We service river gauging stations and build our own field equipment. We want to know whether slow water can keep a station's instruments running, and need a rig to measure it.

We ask for the design of a paddle generator test rig: flowing water swings a paddle, and the swing drives a small generator.

1. Quantity: one rig. No repeat order is planned.
2. It stands on the flat floor of our flume, which is 500 mm wide inside. Fresh water runs 350 mm deep at 1 m/s. We clamp the base to the floor.
3. The paddle must start by itself, whatever the size of its first swings.
4. Output: about 20 V and 1.2 W, direct current, into a 330 ohm load at two 4 mm sockets.
5. With nothing plugged in, the output must stay below 50 V.
6. Volts, amps and generator speed go to a computer. The logger may draw 0.5 W from the computer's 5 V port.
7. We must be able to turn the generator by hand on a dry bench.
8. Handle and paddle must each survive a 150 N push by hand.
9. Electrical parts stay at least 40 mm above the water.
10. Size with the paddle moving: at most 450 mm across the flow, 700 mm along it and 700 mm high. Mass: at most 20 kg.
11. We will move parts and add instruments between tests, without drilling the frame.
12. Life: 300 hours of running in water.
13. Cost aim: 5,000 euros for parts and outside work. Our own hours are extra.

Our workshop saws, welds, bends, turns, mills and prints plastics. Local suppliers cast, forge, mould, press, cut gears, laser-cut, wind coils, coat and make circuit boards.

---

## What the water gives

A face 92 wide, wet over about 300, takes ½ × 1000 × 1² × 0.0275 m² × 2.1 ≈ 29 N of drag, taken as 30. Useful work comes from the side force, estimated at 8 N. On a 0.33 m arm that is about 2.5 N m, and everything that resists starting must stay below it.

The hand load governs strength. 150 N on the paddle, 304 from the pivot, gives 46 N m at the end of the swing.

## Four choices

| Question | Chosen | Rejected, and why |
|---|---|---|
| Swing to rotation | Gears and two one-way clutches | A crank needs a fixed stroke and has dead centres; small first swings would not turn it. A generator on the pivot peaks at 24 rpm, about 12 V |
| Generator | Own slow 16-pole machine | A 24 V, 3000 rpm motor gives 0.5 V at 60 rpm and needs another 42:1 of gearing, with its friction |
| Paddle position | Upstream of the frame | Downstream the drag would centre it, but it would swing in the frame's wake |
| Frame | Slotted 20 x 20 aluminium profile | 10.9 m of 20 x 20 x 2 steel tube weighs 12.3 kg against 5.3; the rig would pass 23 kg, and new parts would need drilling |

The frame is 540 x 400 x 600. Its lower bay stands in the water, and the generator sits on a deck at 450. The lowest gear face is at 384.

## A paddle that builds up its own swing

The paddle is half-round, 90 wide and 320 high, with its flat upstream. Vortices start it, and this section then gallops. Two 20 x 2 stainless tubes carry it. Spherical bearings let the upper and lower pins be slightly out of line.

Upstream, drag can push the paddle off centre with 30 N × 0.33 m = 10 N m/rad. Two 5.3 N/mm springs act on a 39 mm tail: 10.6 × 39² = 16 N m/rad. They are fitted 11.5 short of free length and the tail moves 10.1, so neither goes slack.

With 0.26 kg m² of inertia the springs alone give 1.25 Hz. If all the drag acts against them, this falls to 0.8 Hz. Only water will settle it, and springs are cheap to change. But 1.5 Hz takes 0.26 × (2π × 1.5)² = 23 N m/rad, so the springs must give 23 to 33, or 7.6 to 11 N/mm each. Their fatigue and squeezed length, and the bending of the tail pin, have to be worked out.

A rubber buffer in a window of the gear sector stops the swing at 15° each way.

## Both strokes, one direction

The sector is part of a 148-tooth wheel, module 1.5. It drives a 36-tooth pinion directly (4.1:1) and a 41-tooth pinion through an idler (3.6:1), so the two always turn opposite ways. Each sits on a sprag clutch, and the spindle follows whichever turns anticlockwise.

The pinions differ for a reason. The idler passes beside the lower pinion at the same height. Their tips need 28.5 + 18 = 46.5 between centres; 41 teeth give 47.25, while 40 would leave no gap.

At 1.5 Hz the spindle should average 60 to 75 rpm. The 1.1 kg flywheel stores about 0.1 J at 60 rpm, less than a tenth of a second of output, so speed will sag at each end of the stroke.

## A generator that lets go

Magnets facing iron cores cog, and cogging is geared up against the paddle. The two stator layers are a quarter pitch apart and the magnet rows another quarter. Together that is half a cogging period, so the layers oppose each other. The estimated remainder is 0.3 N m at the spindle, or 0.3 × 4.1 = 1.2 N m at the paddle; with friction 1.4, against 2.5 available.

The magnetic gap is 5.4, and the magnet cages clear the cores by 1.9.

## Where a hand's push goes

| Place | Load | Result |
|---|---|---|
| Upper arm at its socket | 46 N m less 75 N × 36 mm | 109 MPa; 304 yields at 205 |
| Buffer, 70 from the pivot | 46 N m | 650 N |
| Outer sector dowel | 650 × 48 / 21 = 1.5 kN | 76 MPa shear, of about 110 at yield |
| Upper pivot pin | 650 + 75 N | 56 MPa at the journal; 303 yields at 190 |
| Handle screw, M6 class 12.9 | 150 N × 25.6 mm | 360 MPa of 1,080, which leaves 720 for preload |
| Spindle at its upper keyways | 150 N × 75 mm, in bending and again in torsion | 108 MPa together; C45 yields at about 300 |
| Upper 6001 bearing | 150 × 144 / 60 | 360 N, of 2.4 kN static rating |

Turning the handle backwards loads both clutches: 150 N × 75 mm = 11.3 N m, shared as about 5.3 and 6.0. Each is rated 9.3.

## Making one

The cost aim rules out moulds and dies. The paddle is half a stock tube, the stator rings, magnet cages and cover are printed, and bought brackets replace welding and its jigs.

| Pieces | Material | Process |
|---|---|---|
| Frame members | 6063-T6 | Sawn profile |
| Paddle body | 6063-T6 tube 90 x 6 | Sawn, halved on the mill |
| Deck plate, socket panel | 5052-H32 | Laser-cut |
| Bearing and pivot plates, arm hubs, paddle caps, shaft brackets, bearing cap | 6061-T6 | Milled |
| Housing, flanged hubs, disc hub, arm plugs, flywheel | 6061-T6 | Turned |
| Sector | 6061-T6, anodised | Milled, hobbed |
| Pinions; idler | 303; brass | Turned, hobbed |
| Pins, stop post, base shaft, spacers, end washers | 303 | Turned |
| Arms | 304 tube | Sawn, turned |
| Speed disc, clutch spacer; springs | 304 | Laser-cut; coiled |
| Collars | Phosphor bronze | Turned |
| Spindle; rotor drum | C45; S235 | Turned, milled |
| Coil cores | M400-50A | Laser-cut sheets, bonded, tapped |
| Yoke bands | DC01 | Laser-cut, rolled |
| Stator rings, magnet cages, splash cover | PA12 | Printed |
| Grip | Acetal | Turned |
| Paddle face | Phenolic laminate | Milled |
| Circuit board | FR4 | Etched, placed |

Bearings, clutches, bushes, magnets, coils, buffer, brackets, nuts, sensor, thermal switch and sockets are bought.

## Leads and logger

Nothing electric turns or swings, so there are no slip rings. Four stator leads cross the deck to a gland in the socket panel. The speed sensor's cable runs under the deck in clips, clear of the gears. The board hangs under the panel in a splash cover. It carries a rectifier for each layer, a 30 V clamp, a thermal switch and the logger. A thermal pad takes the clamp's heat into the panel.

## Building and servicing it

1. Slide the nuts into each profile; bolt up base, lugs, posts and uprights.
2. Fit the lower pivot, middle rails, cross member and deck frame.
3. Drop the finished paddle unit onto its lower pin; fit the stop.
4. Lower the finished spindle unit. The upper pin enters its bearing and the gears slide into mesh.
5. Fit springs, stator, rotor, flywheel and handle, then the deck plate, the panel and the top frame.

Every lead to the board ends in a plug. The springs come out with their brackets by four screws.

## Check against the brief

| Need | Verdict |
|---|---|
| One rig | Met: no tooling |
| Flume and clamping | Met: 400 wide in 500. Clamps grip the base rails. Lugs outside these would make the rig 456 wide, so the four for the bench sit inside |
| Self-starting | To be tested: 2.5 N m against 1.4 |
| 20 V, 1.2 W | Missed with the present springs: expected at 1.5 Hz, but they give 1.25 at most; about 15 V and 0.7 W at 1.2 Hz, less if slower. To be tested with stiffer ones |
| Below 50 V unloaded | To be tested: clamped at 30 V. Cranked at 200 rpm, the diodes could reach 140 °C and make the panel burn a hand, so a thermal switch beside them shorts the rectifiers' output at 50 °C. The coils then take up to 68 W and warm by about 13 °C a minute: stop when the handle stiffens |
| Logger, 0.5 W | To be tested: 5 V × 0.1 A, no slack; first add up the board's currents, with the speed sensor's 20 mA. Volts, amps and speed are wired to the logger, and the panel's USB socket links it to the computer |
| Turning by hand | Met, anticlockwise only. The top frame is open at the handle's end: a rail there would pass the grip at 18 and trap fingers, and side and middle rails tie the posts without it. The nearest rail is 96 away. Keep hands off the grip whenever water drives it |
| 150 N by hand | Stresses below yield at the places above; to be tested for slip of the cross member's brackets. Only the friction of two M5 screws holds the buffer's 650 N there, so their tightening torque must be worked out before release. An unclamped rig tips at about 55 N on the handle, so four lugs in the base rails' inner slots take M5 screws into the bench. At 150 N two of them hold about 75 N each. Screw the rig down before turning the handle |
| Electrics 40 above water | Met: 52 |
| Size | Met: 400 across of 450, 594 along of 700, 600 high of 700 |
| 20 kg | Met by estimate: 16.3 to 17.8 |
| Rearranging | Met without drilling. Nuts slide in from a rail's end, so adding one to a closed rail means undoing a joint |
| 300 hours | To be tested: the springs are the doubt; keep a spare pair. At 1.25 Hz they take 1.35 million swings, from 8 to 115 N each time. Their fatigue in water, and the tail pin's, is still to be calculated before release |
| 5,000 euros | Not costed: parts and outside work have to be priced before release. Served by stock profile and tube, printed plastics and bought brackets |

## Not yet in the model

- Stiffer springs: they hold up release until their sums are done.

design.py (build123d, millimetres) builds the pieces and their assembly, and ends with product, the parts list, where each made piece names the folder of its shop programs. Its other words: bodies: what moves as one, the first standing still; joins: how the copies of a body hold; joints: a tree, each at 0 in the pose drawn; holds_by: the pair that keeps a setting, or hand, or load; stops: copies that meet at the end of a range; loops: pins that close a linkage; couples: gears, screws, belts and cables; springs: their two ends; cables: drawn only; order: each copy with the way it comes from, and how far; show: about six seconds of the product at work; along: threaded on before the wire is fixed; carries: the load of its use; yearly: how many are made in a year; spec: the ratings, loads, sizes and flows of such a product; drives: what moves each axis. Part 1 of 2:

FILE: design.py
"""Paddle generator test rig: flowing water swings a half-round paddle, and gears with two one-way clutches turn both its strokes into
one-way rotation of a flywheel and a permanent-magnet generator."""
from collections import defaultdict
from functools import cache
from math import acos, asin, atan2, cos, degrees, hypot, pi, radians, sin, tan

from build123d import *


# Duty, estimated: water 350 deep runs along +x at 1 m/s and presses on the paddle's flat face with 30 N. The base is clamped to the channel's bed.
# Vortices leave the face's edges at 1.5 Hz and push it sideways with about 8 N, or 2.5 N m; cogging and drag ask 1.4 N m of that to start.
# The paddle (0.26 kg m2 with its water, on 16 N m/rad of springs) then gallops at 0.8 to 1.25 Hz, nearly 15 deg each way.
# At 1.5 Hz, which needs stiffer springs, it would take up to 3.5 W from the flow.
# One stroke is geared up 4.1 times and the other 3.6: at 1.5 Hz the spindle runs at 60 to 75 rpm and gives about 20 V and 1.2 W into 330 ohms.
# The handle turns the generator anticlockwise on a dry bench; both clutches then run free, and they bar it from turning back.

# Shop standards
lead_in = 0.4
play = 0.1
end_float = 0.4  # of a bush or the grip
slip = 0.03  # taken off a shaft that slides or runs
tight = 0.02  # interference of a dowel, and oversize of a bought bore
bush_tight, bearing_tight = 0.04, 0.01  # s7 and k6 in H7 and P0 bores
pitch = {3: 0.5, 4: 0.7, 5: 0.8, 6: 1.0}
clearance = {3: 3.4, 4: 4.5, 5: 5.5}
cap_head = {3: (5.5, 2.5), 4: (7, 3), 5: (8.5, 4)}  # ISO 4762: across, key
button_head = {3: (5.7, 1.65, 2), 4: (7.6, 2.2, 2.5), 5: (9.5, 2.75, 3)}  # ISO 7380: across, height, key
sunk_head = {3: (6.72, 2), 4: (8.96, 2.5), 5: (11.2, 3)}  # ISO 10642: across, key
washer = {4: (9, 4.3, 0.8), 5: (15, 5.3, 1.2), 6: (12, 6.4, 1.6)}  # ISO 7089, and ISO 7093 for M5: outside, bore, thickness

# Frame of 20 x 20 profile with a 6 mm slot
profile, profile_r, profile_hole = 20, 1.5, 4.2
slot_w, slot_lip, slot_room, slot_depth = 6, 2, 12, 6
width, depth, height = 540, 400, 600
mid_z, cross_z = 410, 360  # undersides of the middle rails and the cross member
upright_x = 370
deck_y = 110
half = profile / 2
deck_z, deck_top, top_z = mid_z + profile, mid_z + 2 * profile, height - profile
post_y, inner_y = depth / 2 - half, depth / 2 - profile
cross_x = upright_x - profile
lengths = {"Post": top_z, "Long rail": width, "Width rail": width - 2 * profile, "Depth rail": 2 * inner_y,
           "Upright": mid_z - profile, "Cross member": depth, "Base bar": upright_x - half - profile,
           "Deck bar": 2 * deck_y - profile}
bracket_leg, bracket_base, bracket_rib = 28, 4.5, 2.5
bracket_near, bracket_far = half, 19  # ends of the screw slot in each leg
bench_lugs_x = (60, 480)  # brackets inside the base rails, for screws into a bench

# Plates
sheet_t, plate_t, corner_r = 3, 6, 4
spot_d, spot_depth = 10, plate_t - bracket_base  # lets one length of screw serve brackets and plates
deck_x0, deck_x1 = 45, 297
deck_screws_x = (86, 182, 278)
rail_holes = [(x, s * deck_y) for x in deck_screws_x for s in (-1, 1)]
bearer_holes = [(deck_screws_x[-1], s * 68) for s in (-1, 1)]  # into the upper pivot plate
spindle_x = 418
table_w, table_d = 240, 238  # bearing plate
table_top = deck_top + plate_t
table_holes = [(x, s * y) for x, y in ((-100, deck_y), (100, deck_y), (width - half - spindle_x, 60)) for s in (-1, 1)]

# Spindle in two 6001 bearings
shaft_d, shoulder_d = 12, 16
bearing_od, bearing_w, bearing_ring_d, bearing_span = 28, 8, 17.1, 60
housing_z = 422
housing_h = bearing_span + bearing_w
housing_d, housing_nose_d, housing_bore, housing_float = 40, 36, 24, 1
flange_d, flange_t, housing_flange_t = 60, 6, 7  # on the hubs and the housing
housing_flange_z = table_top - housing_z
housing_flange_top = housing_flange_z + housing_flange_t
housing_pcd, cap_pcd, cap_thread = 50, 34, 8
cap_t, cap_bore = 4, 23
cap_outline = [(-20, -20), (20, -20), (58, -13), (58, 13), (20, 20), (-20, 20)]
cap_r = 6
spacer_t = 2
key_w, key_l, key_depth, keyway_to = 4, 16, 2.5, 7.8  # DIN 6885 A
end_washer_d, end_washer_t, end_gap, end_thread = 18, 4, 0.5, 10
pilot_d, pilot_h, boss_d, boss_h, hub_pcd = 30, 5, 24, 10, 50
hub_h = pilot_h + flange_t + boss_h
hub_z = housing_z + housing_h + spacer_t

# Flywheel and handle
flywheel_d, flywheel_t, flywheel_edge, flywheel_thread = 190, 15, 1, 8
flywheel_z = hub_z + 2 * hub_h - pilot_h
handle_r = 75
grip_h, grip_d, grip_foot_d, grip_taper, grip_pocket_d, grip_pin, grip_edge = 48, 18, 14, 30, 14, 40, 1

# Stator: two layers of sixteen coils, a quarter of a pitch apart
poles = 16
pole_step = 360 / poles
ring_d, ring_h, ring_floor, ring_flat, ring_play = 232, 20, 2, 107, 0.4
window_w, window_h = 31, 13
band_d, band_t, band_h = 226, 2, 16
tie_r, tie_boss_d, tie_hole, tie_l, ties = 104, 10, 5, 45, 8
tie_angle = pole_step * 3 / 8  # from the first coil of a layer
stator_angle = pole_step / 2
core_w, core_l, shoe_w, shoe_t, shoe_r, core_thread = 8, 40, 20, 3, 1, 10  # the core is as high as it is wide
core_sheet, core_screw = 0.5, 4
core_r = band_d / 2 - band_t - play
coil_w, coil_l, coil_bore = 17, 32, 8.4

# Rotor: a row of magnets for each layer, a further quarter pitch apart, so that the layers' cogging cancels to 0.3 N m
drum_flats, drum_d, drum_bore, drum_h = 125, 129, 115, 38
magnet_w, magnet_t, magnet_h = 20, 3, 10
row_turn = -pole_step / 4  # of the lower row
drum_z = hub_z + pilot_h - drum_h
ledge_z0 = table_top + (ring_h + magnet_h) / 2 - drum_z  # both rows butt against the ledge between them
ledge_z1 = ledge_z0 + ring_h - magnet_h
cage_d, cage_play = 138, 0.2

# Gears: the sector drives the lower pinion directly, and the upper one the other way through the idler
module, pressure_angle, backlash = 1.5, 20, 0.1
teeth = {"Sector": 148, "Lower pinion": 36, "Upper pinion": 41, "Idler": 22}
pitch_r = {name: module * z / 2 for name, z in teeth.items()}
gear_centres = pitch_r["Sector"] + pitch_r["Lower pinion"]
idler_reach, idler_offset = pitch_r["Sector"] + pitch_r["Idler"], pitch_r["Upper pinion"] + pitch_r["Idler"]  # from the pivot and the spindle
idler_angle = -degrees(acos((gear_centres ** 2 + idler_reach ** 2 - idler_offset ** 2) / (2 * gear_centres * idler_reach)))
clutch_od, clutch_w, clutch_ring_d = 32, 10, 18.5  # CSK12P
pinion_lip, pinion_lip_d = 1, 29
pinion_w = clutch_w + pinion_lip
disc_hub_d, disc_hub_nose_d, disc_hub_foot, disc_seat, disc_hub_h = 42, 20, 2, 7, 14
disc_hub_z = housing_z - spacer_t - disc_hub_h
clutch_z = {"Lower pinion": disc_hub_z - 2 * clutch_w - spacer_t, "Upper pinion": disc_hub_z - clutch_w}
gears_z = clutch_z["Lower pinion"]
idler_w = clutch_z["Upper pinion"] + pinion_w - gears_z
sector_span, sector_t, sector_heel, sector_z = 35, 8, 16, gears_z + 1  # sector_span: the teeth that it has
sector_dowels, sector_screws = [(22, 0), (43, 0)], [(32.5, s * 8) for s in (-1, 1)]
spindle_z = gears_z + end_gap
spindle_l = hub_z + 2 * hub_h - end_gap - spindle_z
shoulder_z0 = housing_z + bearing_w - spindle_z
shoulder_z1 = shoulder_z0 + bearing_span - bearing_w
keys_z = [z - spindle_z for z in ((gears_z + disc_hub_z) / 2, hub_z + hub_h / 2, hub_z + 1.5 * hub_h)]

# Speed sensor: a toothed disc in an optical fork
disc_teeth, disc_root_r, disc_tip_r, disc_t, disc_pcd = 48, 26, 31, 1, 32
fork_heading = 75
fork_l, fork_w, fork_h, fork_ear_t, fork_hole_x, fork_hole_y = 20, 8, 9, 3, 25.5, 6.5

# Paddle and arms
pivot_x, arm_z, swing = spindle_x - gear_centres, (44, 378), 15
arm_d, arm_wall, arm_l, arm_start = 20, 2, 311, 13
paddle_r, paddle_w, paddle_wall, paddle_edge = 327, 90, 6, 1  # paddle_r: from the pivot to the flat of the half tube
paddle_x, paddle_z = pivot_x - paddle_r, sum(arm_z) / 2
end_t, end_plug, end_saddle, end_plug_r, end_play = 5, 24, 3, 3, 0.3
end_screw_angle, end_screw_thread, arm_screws_x, arm_thread = 55, 8, (9, 33), 12
drain_d, drains = 5, [(17, s * 23) for s in (-1, 1)]
paddle_l = arm_z[1] - arm_z[0] - arm_d + 2 * end_saddle - 2 * end_t
face_w, face_l, face_t, face_rows, face_pitch, face_screw_y, face_end_y, face_thread = 92, 290, 2, 12, 25, 41.5, 14, 7
face_screws_z = [(k - (face_rows - 1) / 2) * face_pitch for k in range(face_rows)]
edge_holes = [(s * face_screw_y, z) for s in (-1, 1) for z in face_screws_z]
face_holes = edge_holes + [(s * face_end_y, face_screws_z[k]) for s in (-1, 1) for k in (0, -1)]
bung_d, bung_l, bung_head = 15.7, 38, 2  # arm plugs
block_w, block_l, block_bolt_x, socket_d, socket_lead = 28, 35, 24, 19.5, 1  # arm hubs
arm_tenon = block_l - arm_start + 1  # turned to fit the socket
rocker_r, rocker_t = 36, sector_z - (arm_z[1] - block_w / 2)

# Pins and their bearings
pin_d, bush_od, bush_l, bush_flange_d, bush_flange_t = 8, 12, 6, 16, 2  # base shaft and handle
idler_bore, idler_bush_od, idler_bush_l, idler_flange_d, idler_flange_t = 12, 15, 10.5, 18, 1.5
pivot_d, eye_od, eye_w, ball_d, ball_w = 10, 19, 6, 16, 9  # GE10 spherical bearings: the two pins need not be in line
ball_z = (arm_z[0] - (block_w - eye_w) / 2, arm_z[1] + (block_w - eye_w) / 2)
pin_collar_d, pin_sunk, pin_thread, pin_tip, pin_lead = 24, 1, 8.5, 2, 1
pin_foot_d, pin_foot_t, pin_foot_screws = 38, 14, [(0, s * 13) for s in (-1, 1)]  # the upper pin bears the stop's blows
clip_d, clip_od, clip_t = 9, 18.5, 1.1  # DIN 6799 9
hub_float = 1.5  # the lower pin carries the paddle; the upper bearing floats each way
lower_seat, upper_seat = profile + plate_t - pin_sunk, deck_top - plate_t + pin_sunk
pins = {"Lower pivot pin": (ball_z[0] - ball_w / 2 - lower_seat, ball_w + pin_tip, pivot_d),  # collar, journal, diameter
        "Upper pivot pin": (upper_seat - ball_z[1] - ball_w / 2 - hub_float, ball_w + 2 * hub_float + pin_lead, pivot_d),
        "Idler pin": (upper_seat - gears_z - idler_w - idler_flange_t - end_float / 2, idler_w + 2 * idler_flange_t + end_float, idler_bore)}
stem_w = 32
upper_plate_side = [(-22, -76), (40, -76), (128, -62), (166, -26)]  # from the pivot
upper_plate_holes = [(x, s * y) for x, y in ((30, 62), (98, 56)) for s in (-1, 1)]

# Swing stop: a rubber buffer on the cross member, in a window of the sector
stop_r, stop_d, stop_h, stop_foot_t, buffer_d, stop_window = cross_x - pivot_x, 12, 14, 4, 28, 30

# Centring springs on the base shaft: 5.3 N/mm each and 16 N m/rad together, against 10 N m/rad from the drag of the flow
slide_x, slide_z, slide_d, slide_l, slide_span = 326, 50, 7.96, 120, 96
stand_w, stand_h, stand_foot, stand_foot_w, stand_foot_t, stand_fillet, stand_screw_x, stand_screw_y = 32, 38, 21, 46, 5, 6, 17, 14
tail_r, tail_t, tail_end_r, tail_pin_d, dowel_l = 39, 7, 5, 5, 24
collar_d, collar_t, collar_boss_d, collar_w = 24, 3, 18, 11
collar_y = (tail_pin_d + play) / 2
spring_d, spring_wire, spring_coils, spring_free = 24, 2.5, 6.5, 48
spring_l = slide_span / 2 - bush_l - collar_y - collar_t
lower_plate_x0, lower_plate_x1, lower_screws_x, lower_head_w = -52, 79, (-43, 71), 48  # from the pivot

# Socket panel on the rear middle rail, with the board under it in a splash cover; sizes from the cover's centre
box_x, box_y, box_w, box_d, box_h, box_wall = 174, 151, 244, 56, 28, 2
box_boss_d, box_pilot, box_pilot_depth, weep_d = 8, 2.3, 10, 2
box_screws = [(u * (box_w - box_boss_d) / 2, v * (box_d - box_boss_d) / 2) for u in (-1, 1) for v in (-1, 1)]
notch_y, notch_w, notch_depth = -12, 2.6, 5  # grips the fork's cable
panel_lip, panel_play, panel_top = 1, 0.2, deck_z + sheet_t
panel_screws = [(s * 95, post_y - box_y) for s in (-1, 1)]
panel_holes = {"USB socket": (-100, 0, 16), "Cable gland": (70, 0, 12), "Red socket": (100, -9.5, 8), "Black socket": (100, 9.5, 8)}  # x, y, thread
board_w, board_d, board_t, board_hole, board_edge = 106, 48, 1.6, 3.2, 5
standoff_d, standoff_l = 4.2, 6
board_z = panel_top - standoff_l
board_holes = [(u * (board_w / 2 - board_edge), v * (board_d / 2 - board_edge)) for u in (-1, 1) for v in (-1, 1)]
heat_pad_x, heat_pad_y, heat_pad_w, heat_pad_t = 8, -8, 30, 3.5  # behind the clamp's diodes, squeezed between board and panel
heat_switch_y, heat_switch_l, heat_switch_w, heat_switch_h = 3, 16, 7, 4  # beside the diodes, where the board is warmer than the panel
plug_pitch, plug_h = 2.5, 10
plugs = {"J1": (4, 48, 0, 90), "J2": (2, 37, 18.5, 0), "J3": (4, -20, -18.5, 0)}  # ways, x, y, turn

X, Y, Z, O = Vector(1, 0, 0), Vector(0, 1, 0), Vector(0, 0, 1), Vector()
UP = (Align.CENTER, Align.CENTER, Align.MIN)
CUT = Mode.SUBTRACT


def polar(r, angle, z=0):
    return Vector(r * cos(radians(angle)), r * sin(radians(angle)), z)


def circle_of(pcd, count, start=0):
    """Points evenly spaced on a pitch circle."""
    return [tuple(polar(pcd / 2, start + 360 * k / count))[:2] for k in range(count)]


def at(point, z_dir=Z, x_dir=None):
    return Location(Plane(origin=point, x_dir=x_dir, z_dir=z_dir))


def level(points, z):
    return Locations(*[(x, y, z) for x, y in points])


def round_bar(d, z0, z1, mode=Mode.ADD):
    with Locations((0, 0, z0)):
        Cylinder(d / 2, z1 - z0, align=UP, mode=mode)


def bore(d, deep):
    """A hole down from the current locations."""
    round_bar(d, -deep, 0, CUT)


def drill_depth(size, thread):
    return thread + 3 * pitch[size]


def tapped(size, thread):
    """A blind tapped hole down from the current locations."""
    bore(size, thread)
    bore(size - pitch[size], drill_depth(size, thread))


def rims(part, *sizes):
    """The circular edges about Z that have the given (diameter, height)."""
    return [e for e in part.edges().filter_by(GeomType.CIRCLE)
            if any(abs(e.radius - d / 2) + (e.arc_center - Z * z).length < 1e-3 for d, z in sizes)]


def hexagon(across, z0, z1, mode=Mode.ADD):
    with BuildSketch(Plane.XY.offset(z0)) as outline:
        RegularPolygon(across / 2, 6, major_radius=False)
    extrude(outline.sketch, z1 - z0, mode=mode)


def keyway(length):
    Box(keyway_to, key_w, length, align=(Align.MIN, Align.CENTER, Align.MIN), mode=CUT)


def taper(r0, r1, span, angle=0):
    """The outline round two circles: one at the origin, the other span away."""
    lean = degrees(acos((r0 - r1) / span))
    tip = polar(span, angle)
    with BuildSketch() as outline:
        Polygon(polar(r0, angle - lean), tip + polar(r1, angle - lean), tip + polar(r1, angle + lean), polar(r0, angle + lean), align=None)
        Circle(r0)
        with Locations(tip):
            Circle(r1)
    return outline.sketch


def rounded(points, r):
    with BuildSketch() as outline:
        Polygon(*points, align=None)
        fillet(outline.vertices(), r)
    return outline.sketch


def both_sides(points):
    """An outline from its half on the -y side."""
    return points + [(x, -y) for x, y in reversed(points)]


# ---------------------------------------------------------------- frame and deck

@cache
def profile_section():
    floor, lip = half - slot_depth, half - slot_lip
    with BuildSketch() as section:
        RectangleRounded(profile, profile, profile_r)
        Circle(profile_hole / 2, mode=CUT)
        with PolarLocations(0, 4):
            Polygon(*both_sides([(floor, -slot_w / 2), (lip - 1, -slot_room / 2), (lip, -slot_room / 2), (lip, -slot_w / 2), (half, -slot_w / 2)]),
                    align=None, mode=CUT)
    return section.sketch


def sawn_profile(name):
    with BuildPart() as rail:
        extrude(profile_section(), lengths[name])
    return rail.part


def make_post():
    return sawn_profile("Post")


def make_long_rail():
    return sawn_profile("Long rail")


def make_width_rail():
    return sawn_profile("Width rail")


def make_depth_rail():
    return sawn_profile("Depth rail")


def make_upright():
    return sawn_profile("Upright")


def make_cross_member():
    with BuildPart() as member:
        extrude(profile_section(), lengths["Cross member"])
        with Locations(at((0, half, lengths["Cross member"] / 2), Y)):
            bore(5 + play, profile)  # for the stop's bolt
    return member.part


def make_base_bar():
    return sawn_profile("Base bar")


def make_deck_bar():
    return sawn_profile("Deck bar")


def make_deck_plate():
    with BuildPart() as plate:
        with BuildSketch():
            with Locations(((deck_x0 + deck_x1) / 2, 0)):
                RectangleRounded(deck_x1 - deck_x0, table_d, corner_r)
            with Locations(*rail_holes, *bearer_holes):
                Circle(clearance[5] / 2, mode=CUT)
        extrude(amount=sheet_t)
    return plate.part


housing_holes = circle_of(housing_pcd, 4, fork_heading + 45)
tie_holes = circle_of(2 * tie_r, ties, stator_angle + tie_angle)
dowel_holes = tie_holes[::ties // 2]
stator_holes = [p for p in tie_holes if p not in dowel_holes]
hanger_holes = [(x - gear_centres, y) for x, y in upper_plate_holes]


def make_bearing_plate():
    with BuildPart() as plate:
        with BuildSketch():
            RectangleRounded(table_w, table_d, corner_r)
            Circle(housing_d / 2, mode=CUT)
        extrude(amount=plate_t)
        chamfer(rims(plate, (housing_d, plate_t)), lead_in)
        with level(table_holes, plate_t):
            CounterBoreHole(clearance[5] / 2, spot_d / 2, spot_depth)
        with level(housing_holes + hanger_holes, plate_t):
            Hole(5 / 2)  # M5
        with level(stator_holes, plate_t):
            Hole(4 / 2)  # M4
        with level(dowel_holes, plate_t):
            Hole((4 - tight) / 2)  # reamed
    return plate.part


def make_socket_panel():
    y0, y1 = -box_d / 2 - panel_lip, depth / 2 - box_y
    with BuildPart() as panel:
        with BuildSketch():
            with Locations((0, (y0 + y1) / 2)):
                RectangleRounded(box_w + 4 * panel_lip, y1 - y0, corner_r)
            for points, d in ((panel_screws, clearance[5]), (box_screws, clearance[3]), (board_holes, standoff_d)):
                with Locations(*points):
                    Circle(d / 2, mode=CUT)
            for x, y, d in panel_holes.values():
                with Locations((x, y)):
                    Circle((d + panel_play) / 2, mode=CUT)
        extrude(amount=sheet_t)
    return panel.part


def make_splash_cover():
    with BuildPart() as cover:
        with BuildSketch():
            RectangleRounded(box_w, box_d, box_boss_d / 2)
        extrude(amount=box_h)
        with BuildSketch(Plane.XY.offset(box_wall)):
            Rectangle(box_w - 2 * box_wall, box_d - 2 * box_wall)
            with Locations(*box_screws):
                Rectangle(box_boss_d, box_boss_d, mode=CUT)
        extrude(amount=box_h, mode=CUT)
        with level(box_screws, box_h):
            bore(box_pilot, box_pilot_depth)
        with BuildSketch(Plane.YZ.offset(box_w / 2)):
            with Locations((notch_y, box_h)):
                SlotOverall(2 * notch_depth, notch_w, rotation=90)
        extrude(amount=-box_wall, mode=CUT)
        with Locations((box_w / 2 - box_boss_d, 0, box_wall)):
            bore(weep_d, box_wall)
    return cover.part


def make_control_board():
    with BuildPart() as board:
        with BuildSketch():
            Rectangle(board_w, board_d)
            with Locations(*board_holes):
                Circle(board_hole / 2, mode=CUT)
        extrude(amount=board_t)
    return board.part


# ---------------------------------------------------------------- spindle

def make_bearing_housing():
    with BuildPart() as housing:
        round_bar(housing_d - slip, 0, housing_flange_z)
        round_bar(flange_d, housing_flange_z, housing_flange_top)
        round_bar(housing_nose_d, housing_flange_top, housing_h)
        round_bar(housing_bore, 0, housing_h, CUT)
        round_bar(bearing_od, 0, bearing_w, CUT)  # H7, fixed bearing
        round_bar(bearing_od, bearing_span - housing_float, housing_h, CUT)  # H7, floating bearing
        chamfer(rims(housing, (housing_d - slip, 0), (bearing_od, 0), (housing_nose_d, housing_h), (bearing_od, housing_h),
                     (flange_d, housing_flange_z), (flange_d, housing_flange_top)), lead_in)
        with level(circle_of(housing_pcd, 4, 45), housing_flange_top):
            bore(clearance[5], housing_flange_t)
        with Locations(*[at((x, y, 0), -Z) for x, y in circle_of(cap_pcd, 4, 45)]):
            tapped(3, cap_thread)
    return housing.part


fork_holes = [(disc_root_r + fork_hole_x, s * fork_hole_y) for s in (-1, 1)]


def make_bearing_cap():  # keeps the lower bearing in and carries the fork
    with BuildPart() as cap:
        extrude(rounded(cap_outline, cap_r), cap_t)
        Hole(cap_bore / 2)
        with Locations(*[at((x, y, 0), -Z) for x, y in circle_of(cap_pcd, 4, 45)]):
            CounterSinkHole(clearance[3] / 2, sunk_head[3][0] / 2, counter_sink_angle=90)
        with level(fork_holes, cap_t):
            Hole(3 / 2)  # M3
    return cap.part


journal_l = bearing_w + 1


def make_spindle():
    with BuildPart() as spindle:
        round_bar(shaft_d - slip, 0, spindle_l)
        round_bar(shaft_d + bearing_tight, shoulder_z0 - journal_l, shoulder_z1 + journal_l)  # k6 for the 6001 bearings
        round_bar(shoulder_d, shoulder_z0, shoulder_z1)
        chamfer(rims(spindle, (shaft_d - slip, 0), (shaft_d - slip, spindle_l), (shoulder_d, shoulder_z0), (shoulder_d, shoulder_z1)), lead_in)
        with BuildSketch(Plane.YZ.offset(shaft_d / 2 - key_depth)):
            with Locations(*[(0, z) for z in keys_z]):
                SlotOverall(key_l, key_w, rotation=90)
        extrude(amount=key_w, mode=CUT)
        with Locations(at(O, -Z), at(Z * spindle_l)):
            tapped(4, end_thread)
    return spindle.part


def make_spacer():  # touches the inner ring only
    with BuildPart() as spacer:
        round_bar(shoulder_d, 0, spacer_t)
        Hole((shaft_d + play) / 2)
    return spacer.part


def make_clutch_spacer():  # open where the key passes
    with BuildPart() as spacer:
        with BuildSketch():
            Circle(end_washer_d / 2)
            Circle(shaft_d / 2 + play, mode=CUT)
            Rectangle(shaft_d, key_w + 4 * play, align=(Align.MIN, Align.CENTER), mode=CUT)
        extrude(amount=spacer_t)
    return spacer.part


def make_end_washer():
    with BuildPart() as washer:
        round_bar(end_washer_d, 0, end_washer_t)
        chamfer(rims(washer, (end_washer_d, end_washer_t)), lead_in)
        with Locations(Z * end_washer_t):
            CounterSinkHole(clearance[4] / 2, sunk_head[4][0] / 2, counter_sink_angle=90)
    return washer.part


def make_flanged_hub():
    with BuildPart() as hub:
        round_bar(pilot_d - slip, 0, pilot_h)
        round_bar(flange_d, pilot_h, pilot_h + flange_t)
        round_bar(boss_d, pilot_h + flange_t, hub_h)
        Hole(shaft_d / 2)
        chamfer(rims(hub, (pilot_d - slip, 0), (shaft_d, 0), (flange_d, pilot_h), (flange_d, pilot_h + flange_t), (boss_d, hub_h), (shaft_d, hub_h)), lead_in)
        keyway(hub_h)
        with level(circle_of(hub_pcd, 6), pilot_h + flange_t):
            Hole(clearance[4] / 2)
    return hub.part


def drum_section(turn=0):
    with BuildSketch() as section:
        RegularPolygon(drum_flats / 2, poles, major_radius=False, rotation=pole_step / 2 + turn)
    return section.sketch


def make_rotor_drum():
    with BuildPart() as drum:
        extrude(drum_section(row_turn), ledge_z0)
        round_bar(drum_d, ledge_z0, ledge_z1)
        with BuildSketch(Plane.XY.offset(ledge_z1)):
            add(drum_section())
        extrude(amount=drum_h - ledge_z1)
        round_bar(drum_bore, 0, drum_h - pilot_h, CUT)
        Hole(pilot_d / 2)
        chamfer(rims(drum, (pilot_d, drum_h), (drum_bore, 0)), lead_in)
        with level(circle_of(hub_pcd, 6), drum_h):
            Hole(4 / 2)  # M4
    return drum.part


def make_magnet_cage():  # sits on the drum's flats, spaces a row of magnets and holds them in
    with BuildPart() as cage:
        with BuildSketch():
            Circle(cage_d / 2)
            RegularPolygon(drum_flats / 2 + play, poles, major_radius=False, rotation=pole_step / 2, mode=CUT)
            with PolarLocations(drum_flats / 2, poles):
                Rectangle(2 * (magnet_t + cage_play), magnet_w + 2 * cage_play, mode=CUT)
        extrude(amount=magnet_h)
    return cage.part


def make_flywheel():
    with BuildPart() as wheel:
        round_bar(flywheel_d, 0, flywheel_t)
        Hole(pilot_d / 2)
        chamfer(rims(wheel, (flywheel_d, 0), (flywheel_d, flywheel_t)), flywheel_edge)
        chamfer(rims(wheel, (pilot_d, 0), (pilot_d, flywheel_t)), lead_in)
        with Locations(*[at((x, y, 0), -Z) for x, y in circle_of(hub_pcd, 6, 30)]):
            tapped(4, flywheel_thread)
        with Locations((handle_r, 0, flywheel_t)):
            Hole(6 / 2)  # M6 for the handle
    return wheel.part


grip_seat = grip_pin - end_float


def make_grip():
    with BuildPart() as grip:
        with BuildSketch(Plane.XZ):
            Polygon((0, 0), (grip_foot_d / 2, 0), (grip_d / 2, grip_taper), (grip_d / 2, grip_h), (0, grip_h), align=None)
        revolve(axis=Axis.Z)
        with Locations(Z * grip_h):
            CounterBoreHole((pin_d + 2 * play) / 2, grip_pocket_d / 2, grip_h - grip_seat)
        chamfer(rims(grip, (grip_d, grip_h)), grip_edge)
    return grip.part


def make_disc_hub():  # clamped between the upper clutch and the spacer
    with BuildPart() as hub:
        round_bar(end_washer_d, 0, disc_hub_foot)
        round_bar(disc_hub_d, disc_hub_foot, disc_seat)
        round_bar(disc_hub_nose_d, disc_seat, disc_hub_h)
        Hole(shaft_d / 2)
        chamfer(rims(hub, (disc_hub_nose_d, disc_hub_h), (shaft_d, disc_hub_h), (shaft_d, 0)), lead_in)
        with level(circle_of(disc_pcd, 2, 90), disc_seat):
            Hole(3 / 2)  # M3
    return hub.part


def make_encoder_disc():
    step = 360 / disc_teeth
    points = [polar(r, (k + f) * step) for k in range(disc_teeth)
              for r, f in ((disc_root_r, -0.25), (disc_tip_r, -0.25), (disc_tip_r, 0.25), (disc_root_r, 0.25))]
    with BuildPart() as disc:
        with BuildSketch():
            Polygon(*points, align=None)
            Circle((disc_hub_nose_d + 2 * play) / 2, mode=CUT)
            with Locations(*circle_of(disc_pcd, 2, 90)):
                Circle(clearance[3] / 2, mode=CUT)
        extrude(amount=disc_t)
    return disc.part


# ---------------------------------------------------------------- gears and swing stop

def tip_r(name):
    return pitch_r[name] + module


def root_r(name):
    return pitch_r[name] - 1.25 * module


def tooth(name):
    """An involute tooth on +x, reaching a little into the rim."""
    base = pitch_r[name] * cos(radians(pressure_angle))

    def roll(r):
        lean = acos(min(base / r, 1))
        return tan(lean) - lean

    def flank(r, side):
        return polar(r, side * degrees((pi * module / 2 - backlash) / (2 * pitch_r[name]) + roll(pitch_r[name]) - roll(r)))

    radii = [root_r(name) + (tip_r(name) - root_r(name)) * k / 4 for k in range(5)]
    with BuildSketch() as outline:
        with BuildLine():
            for side in (-1, 1):
                Spline(*[flank(r, side) for r in radii])
            ThreePointArc(flank(radii[-1], -1), (radii[-1], 0), flank(radii[-1], 1))
            Polyline(flank(radii[0], -1), (radii[0] - module, 0), flank(radii[0], 1))
        make_face()
    return outline.sketch


def gear_section(name):
    one = tooth(name)
    with BuildSketch() as section:
        Circle(root_r(name))
        with PolarLocations(0, teeth[name]):
            add(one)
    return section.sketch


def pinion(name):
    with BuildPart() as gear:
        extrude(gear_section(name), pinion_w)
        Hole(pinion_lip_d / 2)
        round_bar(clutch_od - tight, 0, clutch_w, CUT)  # N6 for the clutch
        chamfer(rims(gear, (clutch_od - tight, 0)), lead_in)
    return gear.part


def make_lower_pinion():
    return pinion("Lower pinion")


def make_upper_pinion():
    return pinion("Upper pinion")


def make_idler():
    with BuildPart() as gear:
        extrude(gear_section("Idler"), idler_w)
        Hole(idler_bush_od / 2)  # H7
        chamfer(rims(gear, (idler_bush_od, 0), (idler_bush_od, idler_w)), lead_in)
    return gear.part


sector_step = 360 / teeth["Sector"]


def sector_fan(r):
    """The sector's outline about the pivot, out to r."""
    with BuildSketch() as fan:
        Polygon(O, *[polar(2 * r, s * sector_span * sector_step / 2) for s in (-1, 1)], align=None)
        Circle(r, mode=Mode.INTERSECT)
        Rectangle(2 * sector_heel, 2 * r, mode=CUT)
    return fan.sketch


def sector_window():
    reach = swing - degrees(asin((stop_window - buffer_d) / 2 / stop_r))
    with BuildSketch() as window:
        SlotArc(Edge.make_circle(stop_r, start_angle=-reach, end_angle=reach), stop_window)
    return window.sketch


def make_sector():
    fan, one, window = sector_fan(root_r("Sector")), tooth("Sector"), sector_window()
    with BuildPart() as sector:
        with BuildSketch():
            add(fan)
            with PolarLocations(0, sector_span, -(sector_span - 1) * sector_step / 2, sector_span * sector_step):
                add(one)
            add(window, mode=CUT)
        extrude(amount=sector_t)
        with level(sector_screws, sector_t):
            Hole(clearance[5] / 2)
        with level(sector_dowels, sector_t):
            Hole((tail_pin_d + tight) / 2)  # reamed
    return sector.part


def make_stop_post():
    with BuildPart() as post:
        round_bar(buffer_d, 0, stop_foot_t)  # stands on the whole width of the profile
        round_bar(stop_d, stop_foot_t, stop_h)
        chamfer(rims(post, (stop_d, stop_h)), lead_in)
        Hole((5 + play) / 2)
    return post.part


# ---------------------------------------------------------------- stator

def make_stator_ring():
    with BuildPart() as ring:
        with BuildSketch():
            Circle(ring_d / 2)
            RegularPolygon(ring_flat, poles, major_radius=False, rotation=pole_step / 2, mode=CUT)
            with PolarLocations(tie_r, ties, tie_angle):
                Circle(tie_boss_d / 2)
                Circle(tie_hole / 2, mode=CUT)
            with PolarLocations(tie_r, 2, tie_angle):  # on the two dowels: a hole, and a slot for the ring's shrinkage
                Circle(tie_boss_d / 2)
                Circle((4 + ring_play) / 2, mode=CUT)
            with PolarLocations(tie_r, 1, tie_angle):
                SlotCenterToCenter(3 * ring_play, 4 + ring_play, mode=CUT)
        extrude(amount=ring_h)
        with BuildSketch(Plane.XY.offset(ring_floor)):  # groove for the yoke band
            Circle(band_d / 2 + ring_play)
            Circle(band_d / 2 - band_t - ring_play, mode=CUT)
        extrude(amount=ring_h, mode=CUT)
        with Locations(*[at(polar(core_r, k * pole_step, ring_h / 2), polar(1, k * pole_step), Z) for k in range(poles)]):
            Box(core_w + 2 * ring_play, core_w + 2 * ring_play, core_r - ring_flat + 1, align=(Align.CENTER, Align.CENTER, Align.MAX), mode=CUT)
        with BuildSketch(Plane.XY.offset((ring_h - window_h) / 2)):
            with PolarLocations(ring_d / 2, poles):
                Rectangle(ring_d / 8, window_w)
            Circle(band_d / 2, mode=CUT)
        extrude(amount=window_h, mode=CUT)
    return ring.part


def make_yoke_band():
    with BuildPart() as band:
        round_bar(band_d, 0, band_h)
        Hole(band_d / 2 - band_t)
        with Locations(*[at(polar(band_d / 2, k * pole_step, band_h / 2), polar(1, k * pole_step)) for k in range(poles)]):
            bore(clearance[core_screw], 2 * band_t)
    return band.part


def core_section():
    with BuildSketch() as section:
        Rectangle(core_w, core_l, align=(Align.CENTER, Align.MAX))
        with Locations((0, -core_l)):
            Rectangle(shoe_w, shoe_t, align=(Align.CENTER, Align.MIN))  # pole shoe
        fillet([v for v in section.vertices() if abs(v.Y + core_l - shoe_t) + abs(abs(v.X) - core_w / 2) < 1e-3], shoe_r)
    return section.sketch


def core_stack():
    """The stack of insulated sheets as one solid: the core's outline extruded along x."""
    with BuildPart() as stack:
        extrude(Plane.YZ * core_section(), core_w / 2, both=True)
    return stack.part


def make_coil_core():
    with BuildPart() as core:
        add(core_stack())
        tapped(core_screw, core_thread)
    return core.part


# ---------------------------------------------------------------- paddle, pivots and springs

arm_bolt_z = block_bolt_x - arm_start
arm_screws_z = [paddle_r - arm_start - x for x in arm_screws_x]


def make_arm():
    with BuildPart() as arm:
        round_bar(socket_d - slip, 0, arm_tenon)
        round_bar(arm_d, arm_tenon, arm_l)
        chamfer(rims(arm, (socket_d - slip, 0)), socket_lead)
        Hole(arm_d / 2 - arm_wall)
        with Locations(at((0, arm_d / 2, arm_bolt_z), Y)):
            bore(5 + play, arm_d)
        with Locations(*[at((arm_d / 2, 0, z), X) for z in arm_screws_z]):
            bore(clearance[4], arm_d)
    return arm.part


def make_arm_plug():  # shuts the tube and bears the squeeze of the paddle's screws
    with BuildPart() as plug:
        round_bar(bung_d, -bung_l, 0)
        round_bar(arm_d, 0, bung_head)
        chamfer(rims(plug, (bung_d, -bung_l), (arm_d, bung_head)), lead_in)
        with Locations(*[at((arm_d / 2, 0, z - arm_l), X) for z in arm_screws_z]):
            bore(clearance[4], arm_d)
    return plug.part


end_screws = [tuple(polar((paddle_w - paddle_wall) / 2, s * end_screw_angle))[:2] for s in (-1, 1)]
plug_r = paddle_w / 2 - paddle_wall - end_play
plug_screws = [(s * face_end_y, face_screws_z[-1] - paddle_l / 2) for s in (-1, 1)]  # y, z


def half_round(r, edge=0):
    with BuildSketch() as outline:
        Circle(r)
        Rectangle(r, 2 * r, align=(Align.MAX, Align.CENTER), mode=CUT)
        if edge:
            fillet(outline.vertices().group_by(Axis.X)[0], edge)
    return outline.sketch


def make_paddle_tube():  # half of a 90 x 6 tube: with its flat upstream, this section gallops
    with BuildPart() as tube:
        extrude(half_round(paddle_w / 2), paddle_l / 2, both=True)
        Hole(paddle_w / 2 - paddle_wall)
        with Locations(*[at((0, y, z), -X) for y, z in edge_holes]):
            tapped(3, face_thread)
        with Locations(*[at((x, y, s * paddle_l / 2), s * Z) for x, y in end_screws for s in (-1, 1)]):
            tapped(3, end_screw_thread)
    return tube.part


def make_paddle_cap():
    saddle = end_t - end_saddle
    with BuildPart() as cap:
        extrude(half_round(paddle_w / 2, paddle_edge), end_t)
        extrude(half_round(plug_r, end_plug_r), -end_plug)
        chamfer(cap.edges().group_by(Axis.Z)[0], lead_in)
        with level([(x, 0) for x in arm_screws_x], end_t):
            tapped(4, end_saddle + arm_thread)
        with Locations((0, 0, saddle + arm_d / 2)):
            Cylinder(arm_d / 2, 2 * paddle_w, rotation=(0, 90, 0), mode=CUT)  # saddle for the arm
        with level(end_screws, end_t):
            Hole(clearance[3] / 2)
        with level(drains, end_t):
            Hole(drain_d / 2)  # the paddle fills and drains through these
        with Locations(*[at((0, y, z), -X) for y, z in plug_screws]):
            tapped(3, face_thread)
    return cap.part


def make_face_plate():
    with BuildPart() as plate:
        with BuildSketch():
            RectangleRounded(face_w, face_l, face_t)
            with Locations(*face_holes):
                Circle(clearance[3] / 2, mode=CUT)
        extrude(amount=face_t)
    return plate.part


@cache
def block_section():
    with BuildSketch() as section:
        Rectangle(block_l, block_w, align=(Align.MAX, Align.CENTER))
        Circle(block_w / 2)
    return section.sketch


@cache
def lever_section(r, end_r):
    """An arm hub together with its lever."""
    block, lever = block_section(), taper(block_w / 2, end_r, r)
    with BuildSketch() as section:
        add([block, lever])
    return section.sketch


def arm_hub(r, end_r, lever_t, mouth, dowels, threads):
    """The pivot bearing goes in from the face at the height of mouth."""
    seat = min(mouth, block_w - eye_w)
    with BuildPart() as hub:
        extrude(block_section(), block_w)
        extrude(lever_section(r, end_r), lever_t)
        Hole(ball_d / 2)
        round_bar(eye_od - tight, seat, seat + eye_w, CUT)  # N7
        chamfer(rims(hub, (eye_od - tight, mouth)), lead_in)
        with level(dowels, lever_t):
            Hole((tail_pin_d - tight) / 2)
        for x, y in threads:
            with Locations((x, y, lever_t)):
                tapped(5, end_thread)
        with Locations(at((-block_l, 0, block_w / 2), -X)):
            CounterSinkHole(socket_d / 2, socket_d / 2 + socket_lead, block_l - arm_start, 90)
        with Locations(at((-block_bolt_x, block_w / 2, block_w / 2), Y)):
            bore(5 + play, block_w)
    return hub.part


hubs = {"Tail hub": (tail_r, tail_end_r, tail_t, 0, [(tail_r, 0)], []),
        "Rocker hub": (rocker_r, block_w / 2, rocker_t, block_w, sector_dowels, sector_screws)}


def make_tail_hub():
    return arm_hub(*hubs["Tail hub"])


def make_rocker_hub():
    return arm_hub(*hubs["Rocker hub"])


pin_groove_w = clip_t + 0.1


def pivot_pin(collar, journal, d, clipped=False, footed=False):
    groove = collar + journal
    tip = groove + (pin_groove_w + pin_tip) * clipped
    with BuildPart() as pin:
        round_bar(pin_collar_d - slip, 0, collar)
        round_bar(d - slip, collar, tip)
        if footed:
            round_bar(pin_foot_d - slip, 0, pin_foot_t)
        chamfer(rims(pin, ((pin_foot_d if footed else pin_collar_d) - slip, 0)), lead_in)
        chamfer(rims(pin, (d - slip, tip)), pin_lead)
        if clipped:
            round_bar(d, groove, groove + pin_groove_w, CUT)
            round_bar(clip_d, groove, groove + pin_groove_w)
        with Locations(*[at((x, y, 0), -Z) for x, y in [(0, 0)] + pin_foot_screws * footed]):
            tapped(5, pin_thread)
    return pin.part


def make_lower_pivot_pin():
    return pivot_pin(*pins["Lower pivot pin"])


def make_upper_pivot_pin():
    return pivot_pin(*pins["Upper pivot pin"], footed=True)


def make_idler_pin():
    return pivot_pin(*pins["Idler pin"], clipped=True)


stand_x = slide_x - pivot_x
stand_holes = [(stand_x + u * stand_screw_x, v * (slide_span / 2 - stand_screw_y)) for v in (-1, 1) for u in (-1, 1)]
lower_plate_holes = [(x, 0) for x in lower_screws_x]
lower_pins = {(0, 0): pin_collar_d}  # each pin's place and pocket
upper_pins = {(0, 0): pin_foot_d, tuple(polar(idler_reach, -idler_angle))[:2]: pin_collar_d}  # the plate hangs face down
upper_threads = [(x - pivot_x, y) for x, y in bearer_holes]


def lower_plate_section():
    x0, x1, y0, y1 = stand_x - lower_head_w / 2, stand_x + lower_head_w / 2, -stem_w / 2, -slide_span / 2
    return rounded(both_sides([(lower_plate_x0, y0), (x0, y0), (x0, y1), (x1, y1), (x1, y0), (lower_plate_x1, y0)]), corner_r)


def upper_plate_section():
    return rounded(both_sides(upper_plate_side), corner_r)


def pivot_plate(outline, seats, screws, size, threads, pilot=None, foot_screws=()):
    with BuildPart() as plate:
        extrude(outline, plate_t)
        for seat, d in seats.items():
            with level([seat], plate_t):
                bore(d, pin_sunk)  # H7 for a pin's collar
        with Locations(*[at((x, y, 0), -Z) for x, y in [*seats, *foot_screws]]):
            CounterSinkHole(clearance[5] / 2, sunk_head[5][0] / 2, counter_sink_angle=90)
        with level(screws, plate_t):
            CounterBoreHole(clearance[5] / 2, spot_d / 2, spot_depth)
        with level(threads, plate_t):
            Hole(size / 2)  # tapped
        if pilot:
            with Locations(pilot):
                CounterSinkHole(housing_d / 2, housing_d / 2 + lead_in, counter_sink_angle=90)  # H7
    return plate.part


def make_lower_pivot_plate():
    return pivot_plate(lower_plate_section(), lower_pins, lower_plate_holes, 4, stand_holes)


def make_upper_pivot_plate():  # under the bearing plate, on the housing's pilot: it sets the centres of all the gears
    return pivot_plate(upper_plate_section(), upper_pins, upper_plate_holes, 5, upper_threads, at((gear_centres, 0, 0), -Z), pin_foot_screws)


stand_bore_z = slide_z - profile - plate_t


def stand_section():
    with BuildSketch() as section:
        Rectangle(stand_w, stand_h, align=(Align.CENTER, Align.MIN))
        Rectangle(stand_foot_w, stand_foot_t, align=(Align.CENTER, Align.MIN))  # wide enough for its screws to clear the spring
        fillet([v for v in section.vertices() if abs(v.Y - stand_foot_t) + abs(abs(v.X) - stand_w / 2) < 1e-3], stand_fillet)
    return section.sketch


def make_shaft_bracket():
    with BuildPart() as bracket:
        extrude(Plane.XZ * stand_section(), -bush_l)
        Box(stand_foot_w, stand_foot, stand_foot_t, align=(Align.CENTER, Align.MIN, Align.MIN))
        with Locations(at((0, bush_l, stand_bore_z), Y)):
            CounterSinkHole(bush_od / 2, bush_od / 2 + lead_in, bush_l, 90)  # H7
        with level([(s * stand_screw_x, stand_screw_y) for s in (-1, 1)], stand_foot_t):
            Hole(clearance[4] / 2)
    return bracket.part


def make_base_shaft():
    with BuildPart() as shaft:
        Cylinder(slide_d / 2, slide_l)
        chamfer(shaft.edges().filter_by(GeomType.CIRCLE), lead_in)
    return shaft.part


collar_screw_z = (collar_t + collar_w) / 2


def make_collar():  # the tail pin slides on its face, and its boss centres the spring
    with BuildPart() as collar:
        round_bar(collar_d, 0, collar_t)
        round_bar(collar_boss_d, collar_t, collar_w)
        Hole(pin_d / 2)
        chamfer(rims(collar, (collar_d, 0), (pin_d, 0), (collar_boss_d, collar_w), (pin_d, collar_w)), lead_in)
        with Locations(at((collar_boss_d / 2, 0, collar_screw_z), X)):
            bore(4, collar_boss_d / 2)  # M4 set screw
    return collar.part


def make_centring_spring():
    with BuildPart() as spring:
        round_bar(spring_d, 0, spring_l)
        Hole(spring_d / 2 - spring_wire)
    return spring.part


# ---------------------------------------------------------------- bought parts

def make_corner_bracket():
    leg, base = bracket_leg, bracket_base
    with BuildPart() as bracket:
        with BuildSketch():
            Polygon((0, 0), (leg, 0), (leg, base), (base, leg), (0, leg), align=None)
        extrude(amount=half, both=True)
        with Locations((base, base)):
            Box(leg, leg, profile - 2 * bracket_rib, align=(Align.MIN, Align.MIN, Align.CENTER), mode=CUT)
        for along, out in ((X, Y), (Y, X)):
            with BuildSketch(Plane(along * (bracket_near + bracket_far) / 2, along, out)):
                SlotCenterToCenter(bracket_far - bracket_near, clearance[5])
            extrude(amount=base, mode=CUT)
    return bracket.part


nut_top, nut_bottom = -0.8, -5.4  # under the face of the profile


def make_slot_nut():
    with BuildPart() as nut:
        with BuildSketch(Plane.ZY):
            Polygon(*both_sides([(nut_bottom, -3.2), (-3.6, -5), (-slot_lip, -5), (-slot_lip, -2.9), (nut_top, -2.9)]), align=None)
        extrude(amount=5, both=True)
        Hole(5 / 2)
        with Locations((3.75, 0, 1 - slot_depth)):
            Sphere(1)  # sprung ball: it keeps the nut where it is set
    return nut.part


def make_cap_screw(d, length):
    across, key = cap_head[d]
    with BuildPart() as screw:
        round_bar(d, -length, 0)
        round_bar(across, 0, d)
        chamfer(rims(screw, (d, -length), (across, d)), d / 10)
        hexagon(key, 0.45 * d, d, CUT)
    return screw.part


def make_button_screw(d, length):
    across, high, key = button_head[d]
    with BuildPart() as screw:
        with BuildSketch(Plane.XZ):
            with BuildLine():
                Polyline((0.7 * key, high), (0, high), (0, -length), (d / 2, -length), (d / 2, 0), (across / 2, 0), (across / 2, 0.15 * high))
                RadiusArc((0.7 * key, high), (across / 2, 0.15 * high), across / 2)
            make_face()
        revolve(axis=Axis.Z)
        hexagon(key, 0.4 * high, high, CUT)
    return screw.part


def make_sunk_screw(d, length):
    across, key = sunk_head[d]
    with BuildPart() as screw:
        with BuildSketch(Plane.XZ):
            Polygon((0, 0), (0, -length), (d / 2, -length), (d / 2, (d - across) / 2), (across / 2, 0), align=None)
        revolve(axis=Axis.Z)
        hexagon(key, -0.44 * d, 0, CUT)
    return screw.part


def make_tapping_screw():
    with BuildPart() as screw:
        round_bar(2.9, -9.5, 0)
        round_bar(5.5, 0, 2.4)
        chamfer(rims(screw, (2.9, -9.5), (5.5, 2.4)), 1)
        with Locations(Z * 2.4), PolarLocations(0, 2, 0, 180):
            Box(3, 0.6, 2.8, mode=CUT)
    return screw.part


set_screw_l = 5


def make_set_screw():
    with BuildPart() as screw:
        round_bar(4, -set_screw_l, 0)
        chamfer(rims(screw, (4, -set_screw_l)), 0.45)
        hexagon(2, -2, 0, CUT)
    return screw.part


shoulder_thread = 11  # ISO 7379


def make_shoulder_screw(length):
    with BuildPart() as screw:
        round_bar(6, -shoulder_thread, 0)
        round_bar(pin_d - slip, 0, length)
        round_bar(13, length, length + 5.5)
        chamfer(rims(screw, (6, -shoulder_thread), (13, length + 5.5)), 0.5)
        hexagon(4, length + 2.5, length + 5.5, CUT)
    return screw.part


def make_nut(d, across, high, insert=0):
    with BuildPart() as nut:
        hexagon(across, 0, high)
        if insert:
            round_bar(across - 0.5, high, high + insert)
        Hole(d / 2)
    return nut.part


def make_dowel(d, length):
    with BuildPart() as dowel:
        round_bar(d, 0, length)
        chamfer(dowel.edges().filter_by(GeomType.CIRCLE), lead_in)
    return dowel.part


def make_sleeve(outside, inside, length):
    with BuildPart() as sleeve:
        round_bar(outside, 0, length)
        Hole(inside / 2)
    return sleeve.part


def make_key():
    with BuildPart() as key:
        with BuildSketch():
            SlotOverall(key_l, key_w)
        extrude(amount=key_w)
    return key.part


def make_e_clip():
    with BuildPart() as clip:
        with BuildSketch():
            Circle(clip_od / 2)
            Circle(clip_d / 2, mode=CUT)
            Polygon((0, 0), polar(clip_od, -35), polar(clip_od, 35), align=None, mode=CUT)
            Rectangle(clip_od / 2, 0.85 * clip_d, align=(Align.MIN, Align.CENTER), mode=CUT)
        extrude(amount=clip_t)
    return clip.part


def make_bush(inside, outside, length, flange, thick):  # length: under the flange
    outside, inside = outside + bush_tight, inside + tight
    with BuildPart() as bush:
        round_bar(outside, -length, 0)
        round_bar(flange, 0, thick)
        Hole(inside / 2)
        chamfer(rims(bush, (outside, -length), (inside, -length), (inside, thick)), 0.3)
    return bush.part


def make_magnet():
    with BuildPart() as magnet:
        Box(magnet_t, magnet_w, magnet_h, align=(Align.MIN, Align.CENTER, Align.MIN))
    return magnet.part


def make_coil():
    with BuildPart() as coil:
        with BuildSketch():
            RectangleRounded(coil_w, coil_w, (coil_w - coil_bore) / 2)
        extrude(amount=coil_l)
        fillet(coil.edges().filter_by(Plane.XY), 1.5)
        Box(coil_bore, coil_bore, coil_l, align=UP, mode=CUT)
    return coil.part


row_w, row_h = 3, 1


def ball_row(inside, wide, room, mode):
    round_bar(inside + 2 * (row_h + room), (wide - row_w) / 2 - room, (wide + row_w) / 2 + room, mode)


def make_inner_ring(outside, wide, keyed=False):
    with BuildPart() as ring:
        round_bar(outside, 0, wide)
        ball_row(outside, wide, 0, Mode.ADD)
        Hole(shaft_d / 2)
        if keyed:
            keyway(wide)
    return ring.part


def make_outer_ring(outside, inside, wide):
    with BuildPart() as ring:
        round_bar(outside, 0, wide)
        Hole(inside / 2 + play)
        ball_row(inside, wide, slip, CUT)
    return ring.part


def make_pivot_ball():
    with BuildPart() as ball:
        Sphere(ball_d / 2)
        Cylinder(ball_d, ball_w, mode=Mode.INTERSECT)
        Hole(pivot_d / 2)
    return ball.part


def make_pivot_ring():
    with BuildPart() as ring:
        Cylinder(eye_od / 2, eye_w)
        Sphere(ball_d / 2 + slip, mode=CUT)
    return ring.part


def make_fork_sensor():
    under = (Align.MIN, Align.CENTER, Align.MAX)
    with BuildPart() as fork:
        Box(fork_l, fork_w, fork_h, align=under)
        with Locations((0, 0, -fork_h / 3)):
            Box(11, fork_w, fork_h / 3, align=under, mode=CUT)
        with Locations((fork_l, 0, 0)):
            Box(10, 20, fork_ear_t, align=under)
        with Locations(*[(fork_hole_x, s * fork_hole_y) for s in (-1, 1)]):
            bore(3.2, fork_ear_t)
    return fork.part


def make_thermal_pad():  # leads the clamp's heat into the socket panel
    with BuildPart() as pad:
        Box(heat_pad_w, heat_pad_w, heat_pad_t, align=UP)
    return pad.part


def make_thermal_switch():  # shorts the rectifiers' output before the socket panel can burn a hand
    with BuildPart() as switch:
        Box(heat_switch_l, heat_switch_w, heat_switch_h, align=UP)
    return switch.part


def make_connector(ways):
    # JST XH header and keyed plug as one piece; only the header is soldered, and the plug pulls out
    span = (ways - 1) * plug_pitch
    with BuildPart() as connector:
        Box(span + 4.9, 5.75, 7, align=UP)
        Box(span + 3.2, 4.1, plug_h, align=UP)
        with Locations(*[(s * span / 2, 2.6, 3) for s in (-1, 1)]):
            Box(1, 1.2, 4, align=UP, mode=CUT)  # key slots
    return connector.part


panel_bodies = {"USB socket": (12, 18, 1), "Cable gland": (10, 11, 1.5), "Red socket": (9, 12, 1)}  # thread and body behind the face, pitch
panel_bodies["Black socket"] = panel_bodies["Red socket"]
lug_l, gland_h, gland_bore = 4, 16, 3

def panel_body(name):
    """The threaded bush and body behind the panel's face."""
    d, (thread, body, _) = panel_holes[name][2], panel_bodies[name]
    round_bar(d, -thread, 0)
    round_bar(d - 1.5, -body, -thread)


def make_usb_socket():
    with BuildPart() as socket:
        round_bar(20, 0, 3)
        panel_body("USB socket")
        with Locations(Z * 3):
            Box(8.4, 2.6, 6.5, align=(Align.CENTER, Align.CENTER, Align.MAX), mode=CUT)  # takes a USB-C plug
    return socket.part


def make_cable_gland():
    with BuildPart() as gland:
        hexagon(14, 0, 3)
        round_bar(12, 3, gland_h)
        hexagon(14, 6, gland_h - 3)
        fillet(rims(gland, (12, gland_h)), 2.5)
        panel_body("Cable gland")
        Hole(gland_bore / 2)  # its seal, drawn down on the four leads
    return gland.part


def make_output_socket():
    with BuildPart() as socket:
        round_bar(12, 0, 4)
        panel_body("Red socket")
        with Locations((0, 0, -panel_bodies["Red socket"][1])):
            Box(0.6, 2.4, lug_l, align=(Align.CENTER, Align.CENTER, Align.MAX))  # solder lug
        round_bar(4, -10, 4, CUT)  # takes a 4 mm plug
    return socket.part


clip_eye = 7


def make_cable_clip():
    with BuildPart() as clip:
        Box(16, 20, 2, align=UP)
        Box(5, 17, clip_eye + 5, align=UP)
        with Locations(Z * clip_eye):
            Box(5, 14, 7, mode=CUT)
    return clip.part


# ---------------------------------------------------------------- where each copy sits, in the order of assembly
# Thread locker goes on the pins' screws and on every screw that turns or swings, and waterproof grease on the gears.

places, bodies, joins, order = defaultdict(list), defaultdict(list, frame=[]), [], []
rails = []  # start, direction, length and slot nuts of each profile


def copy(piece, place, body="frame"):
    places[piece].append(place)
    bodies[body].append(f"{piece}-{len(places[piece])}")
    return bodies[body][-1]


def put(steps, piece, where, way=None, travel=40, body="frame", join=None):
    """One step: a piece, or several copies of it, comes from one way; join = (copy, kind)."""
    names = [copy(piece, place, body) for place in (where if isinstance(where, list) else [where])]
    steps.append({"put": names, "from": way, "travel": travel} if way else {"put": names})
    joins.extend([name, *join] for name in names if join)
    return names[0]


def screws(steps, piece, points, out, body="frame", travel=50):
    put(steps, piece, [at(p, out) for p in points], out, travel, body)


def fit(steps, name, group, way=None, travel=60, path=None):
    """Fits a group that was built aside."""
    steps += [{"group": name, "steps": group}, {"put": ["@" + name], **({"path": path} if path else {"from": way, "travel": travel} if way else {})}]


def rail(steps, piece, start, along, way=Z):
    """A profile, with its nuts slid in from the end to their marks, where their sprung balls keep them."""
    group, nuts = [], []
    name = put(group, piece, at(start, along, Y if along == X else X))
    group.append({"put": nuts, "from": along, "travel": lengths[piece] + profile})
    rails.append((Vector(start), along, lengths[piece], nuts))
    fit(steps, name.replace("-", " ") + " with nuts", group, way if steps else None)


def slot_nut(point, out):
    """A nut in the slot under a point on a profile's face."""
    for start, along, length, nuts in rails:
        reach = point - out * half - start
        if reach.cross(along).length < 1e-3 and 0 < reach.dot(along) < length:
            return nuts.append(copy("Slot nut", at(point, out, along)))
    raise ValueError(f"no slot under {point}")


def slot_screws(steps, points, out, grip=bracket_base, travel=50):
    screws(steps, "Cap screw M5x10" if grip == bracket_base else "Cap screw M5x8", [Vector(p) + out * grip for p in points], out, travel=travel)
    for p in points:
        slot_nut(Vector(p), out)


def corner(steps, point, a, b, first=bracket_far, second=bracket_far):
    """A bracket with its legs along a and b, and a screw through each leg that has a distance."""
    put(steps, "Corner bracket", at(point, a.cross(b), a), (a + b).normalized(), 30)
    for along, out, reach in ((a, b, first), (b, a, second)):
        if reach:
            slot_screws(steps, [Vector(point) + along * reach], out)


def above(origin, points, z):
    return [Vector(origin.X + x, origin.Y + y, z) for x, y in points]


sides = (-1, 1)
ends = ((half, profile, X), (width - half, width - profile, -X))  # left and right: centre, inner face, way in
upright_faces = ((upright_x - half, -X), (upright_x + half, X))

# Base, posts and uprights
for s in sides:
    rail(order, "Width rail", (profile, s * post_y, half), X)
for x in (half, width - half, upright_x):
    rail(order, "Depth rail", (x, -inner_y, half), Y)
rail(order, "Base bar", (profile, 0, half), X)
for s in sides:
    for x, inward in upright_faces:
        corner(order, (x, s * inner_y, half), inward, -s * Y)
    corner(order, (profile, s * half, half), X, s * Y)
    corner(order, (upright_x - half, s * half, half), -X, s * Y)
    for x in bench_lugs_x:  # the leg on the floor is left free for the bench's screw
        corner(order, (x, s * inner_y, 0), -s * Y, Z, None, bracket_near)
for s in sides:
    rail(order, "Upright", (upright_x, s * post_y, profile), Z)
    for x, inward in upright_faces:
        corner(order, (x, s * post_y, profile), inward, Z)
    for x, face, inward in ends:
        rail(order, "Post", (x, s * post_y, 0), Z)
        corner(order, (face, s * post_y, profile), inward, Z)
        corner(order, (x, s * inner_y, profile), -s * Y, Z)

# Lower pivot
pivot, axis = Vector(pivot_x, 0, 0), Vector(spindle_x, 0, 0)


def stand_pin(steps, pin, foot, up, foot_screws=()):
    put(steps, pin, at(foot, up, X), up)
    screws(steps, "Countersunk screw M5x12", [foot + (x, y, 0) - up * (plate_t - pin_sunk) for x, y in [(0, 0), *foot_screws]], -up)


unit = []
put(unit, "Lower pivot plate", Pos(pivot + Z * profile))
stand_pin(unit, "Lower pivot pin", pivot + Z * lower_seat, Z)
fit(order, "lower pivot", unit, Z)
slot_screws(order, above(pivot, lower_plate_holes, profile), Z)

# Middle rails
for s in sides:
    rail(order, "Width rail", (profile, s * post_y, mid_z + half), X, s * Y)
    for x, inward in upright_faces:
        corner(order, (x, s * post_y, mid_z), inward, -Z)
    for x, face, inward in ends:
        corner(order, (face, s * post_y, mid_z), inward, -Z)
        corner(order, (face, s * post_y, deck_z), inward, Z)
rail(order, "Depth rail", (upright_x, -inner_y, mid_z + half), Y)
for s in sides:
    for x, inward in upright_faces:
        corner(order, (x, s * inner_y, mid_z + half), inward, -s * Y)
for x, face, inward in ends:
    rail(order, "Depth rail", (x, -inner_y, mid_z + half), Y, -inward)
    for s in sides:
        corner(order, (x, s * inner_y, mid_z), -s * Y, -Z)

# Cross member
cross = []
rail(cross, "Cross member", (cross_x, -depth / 2, cross_z + half), Y)
for s in sides:
    corner(cross, (upright_x - half, s * post_y, cross_z), -X, -Z, bracket_near, None)
fit(order, "cross member with brackets", cross, -X, 200)
slot_screws(order, [(upright_x - half, s * post_y, cross_z - bracket_far) for s in sides], -X)

# Deck frame
deck, deck_feet = [], (half, upright_x, width - half)
rail(deck, "Long rail", (0, -deck_y, deck_z + half), X)
for x in (half, width - half):
    rail(deck, "Deck bar", (x, half - deck_y, deck_z + half), Y)
rail(deck, "Long rail", (0, deck_y, deck_z + half), X, Y)
for s in sides:
    for x, face, inward in ends:
        corner(deck, (face, s * (deck_y - half), deck_z + half), inward, -s * Y)
    for x in deck_feet:
        corner(deck, (x, s * (deck_y + half), deck_z), Z, s * Y, bracket_near, None)
fit(order, "deck frame", deck, Z, 200)
slot_screws(order, [(x, s * (deck_y + half + bracket_far), deck_z) for x in deck_feet for s in sides], Z)

# Paddle: each arm gets its hub on the bench, and the whole is then dropped onto the lower pin
paddle, paddle_centre = [], Vector(paddle_x, 0, paddle_z)
put(paddle, "Paddle tube", Pos(paddle_centre), body="paddle")
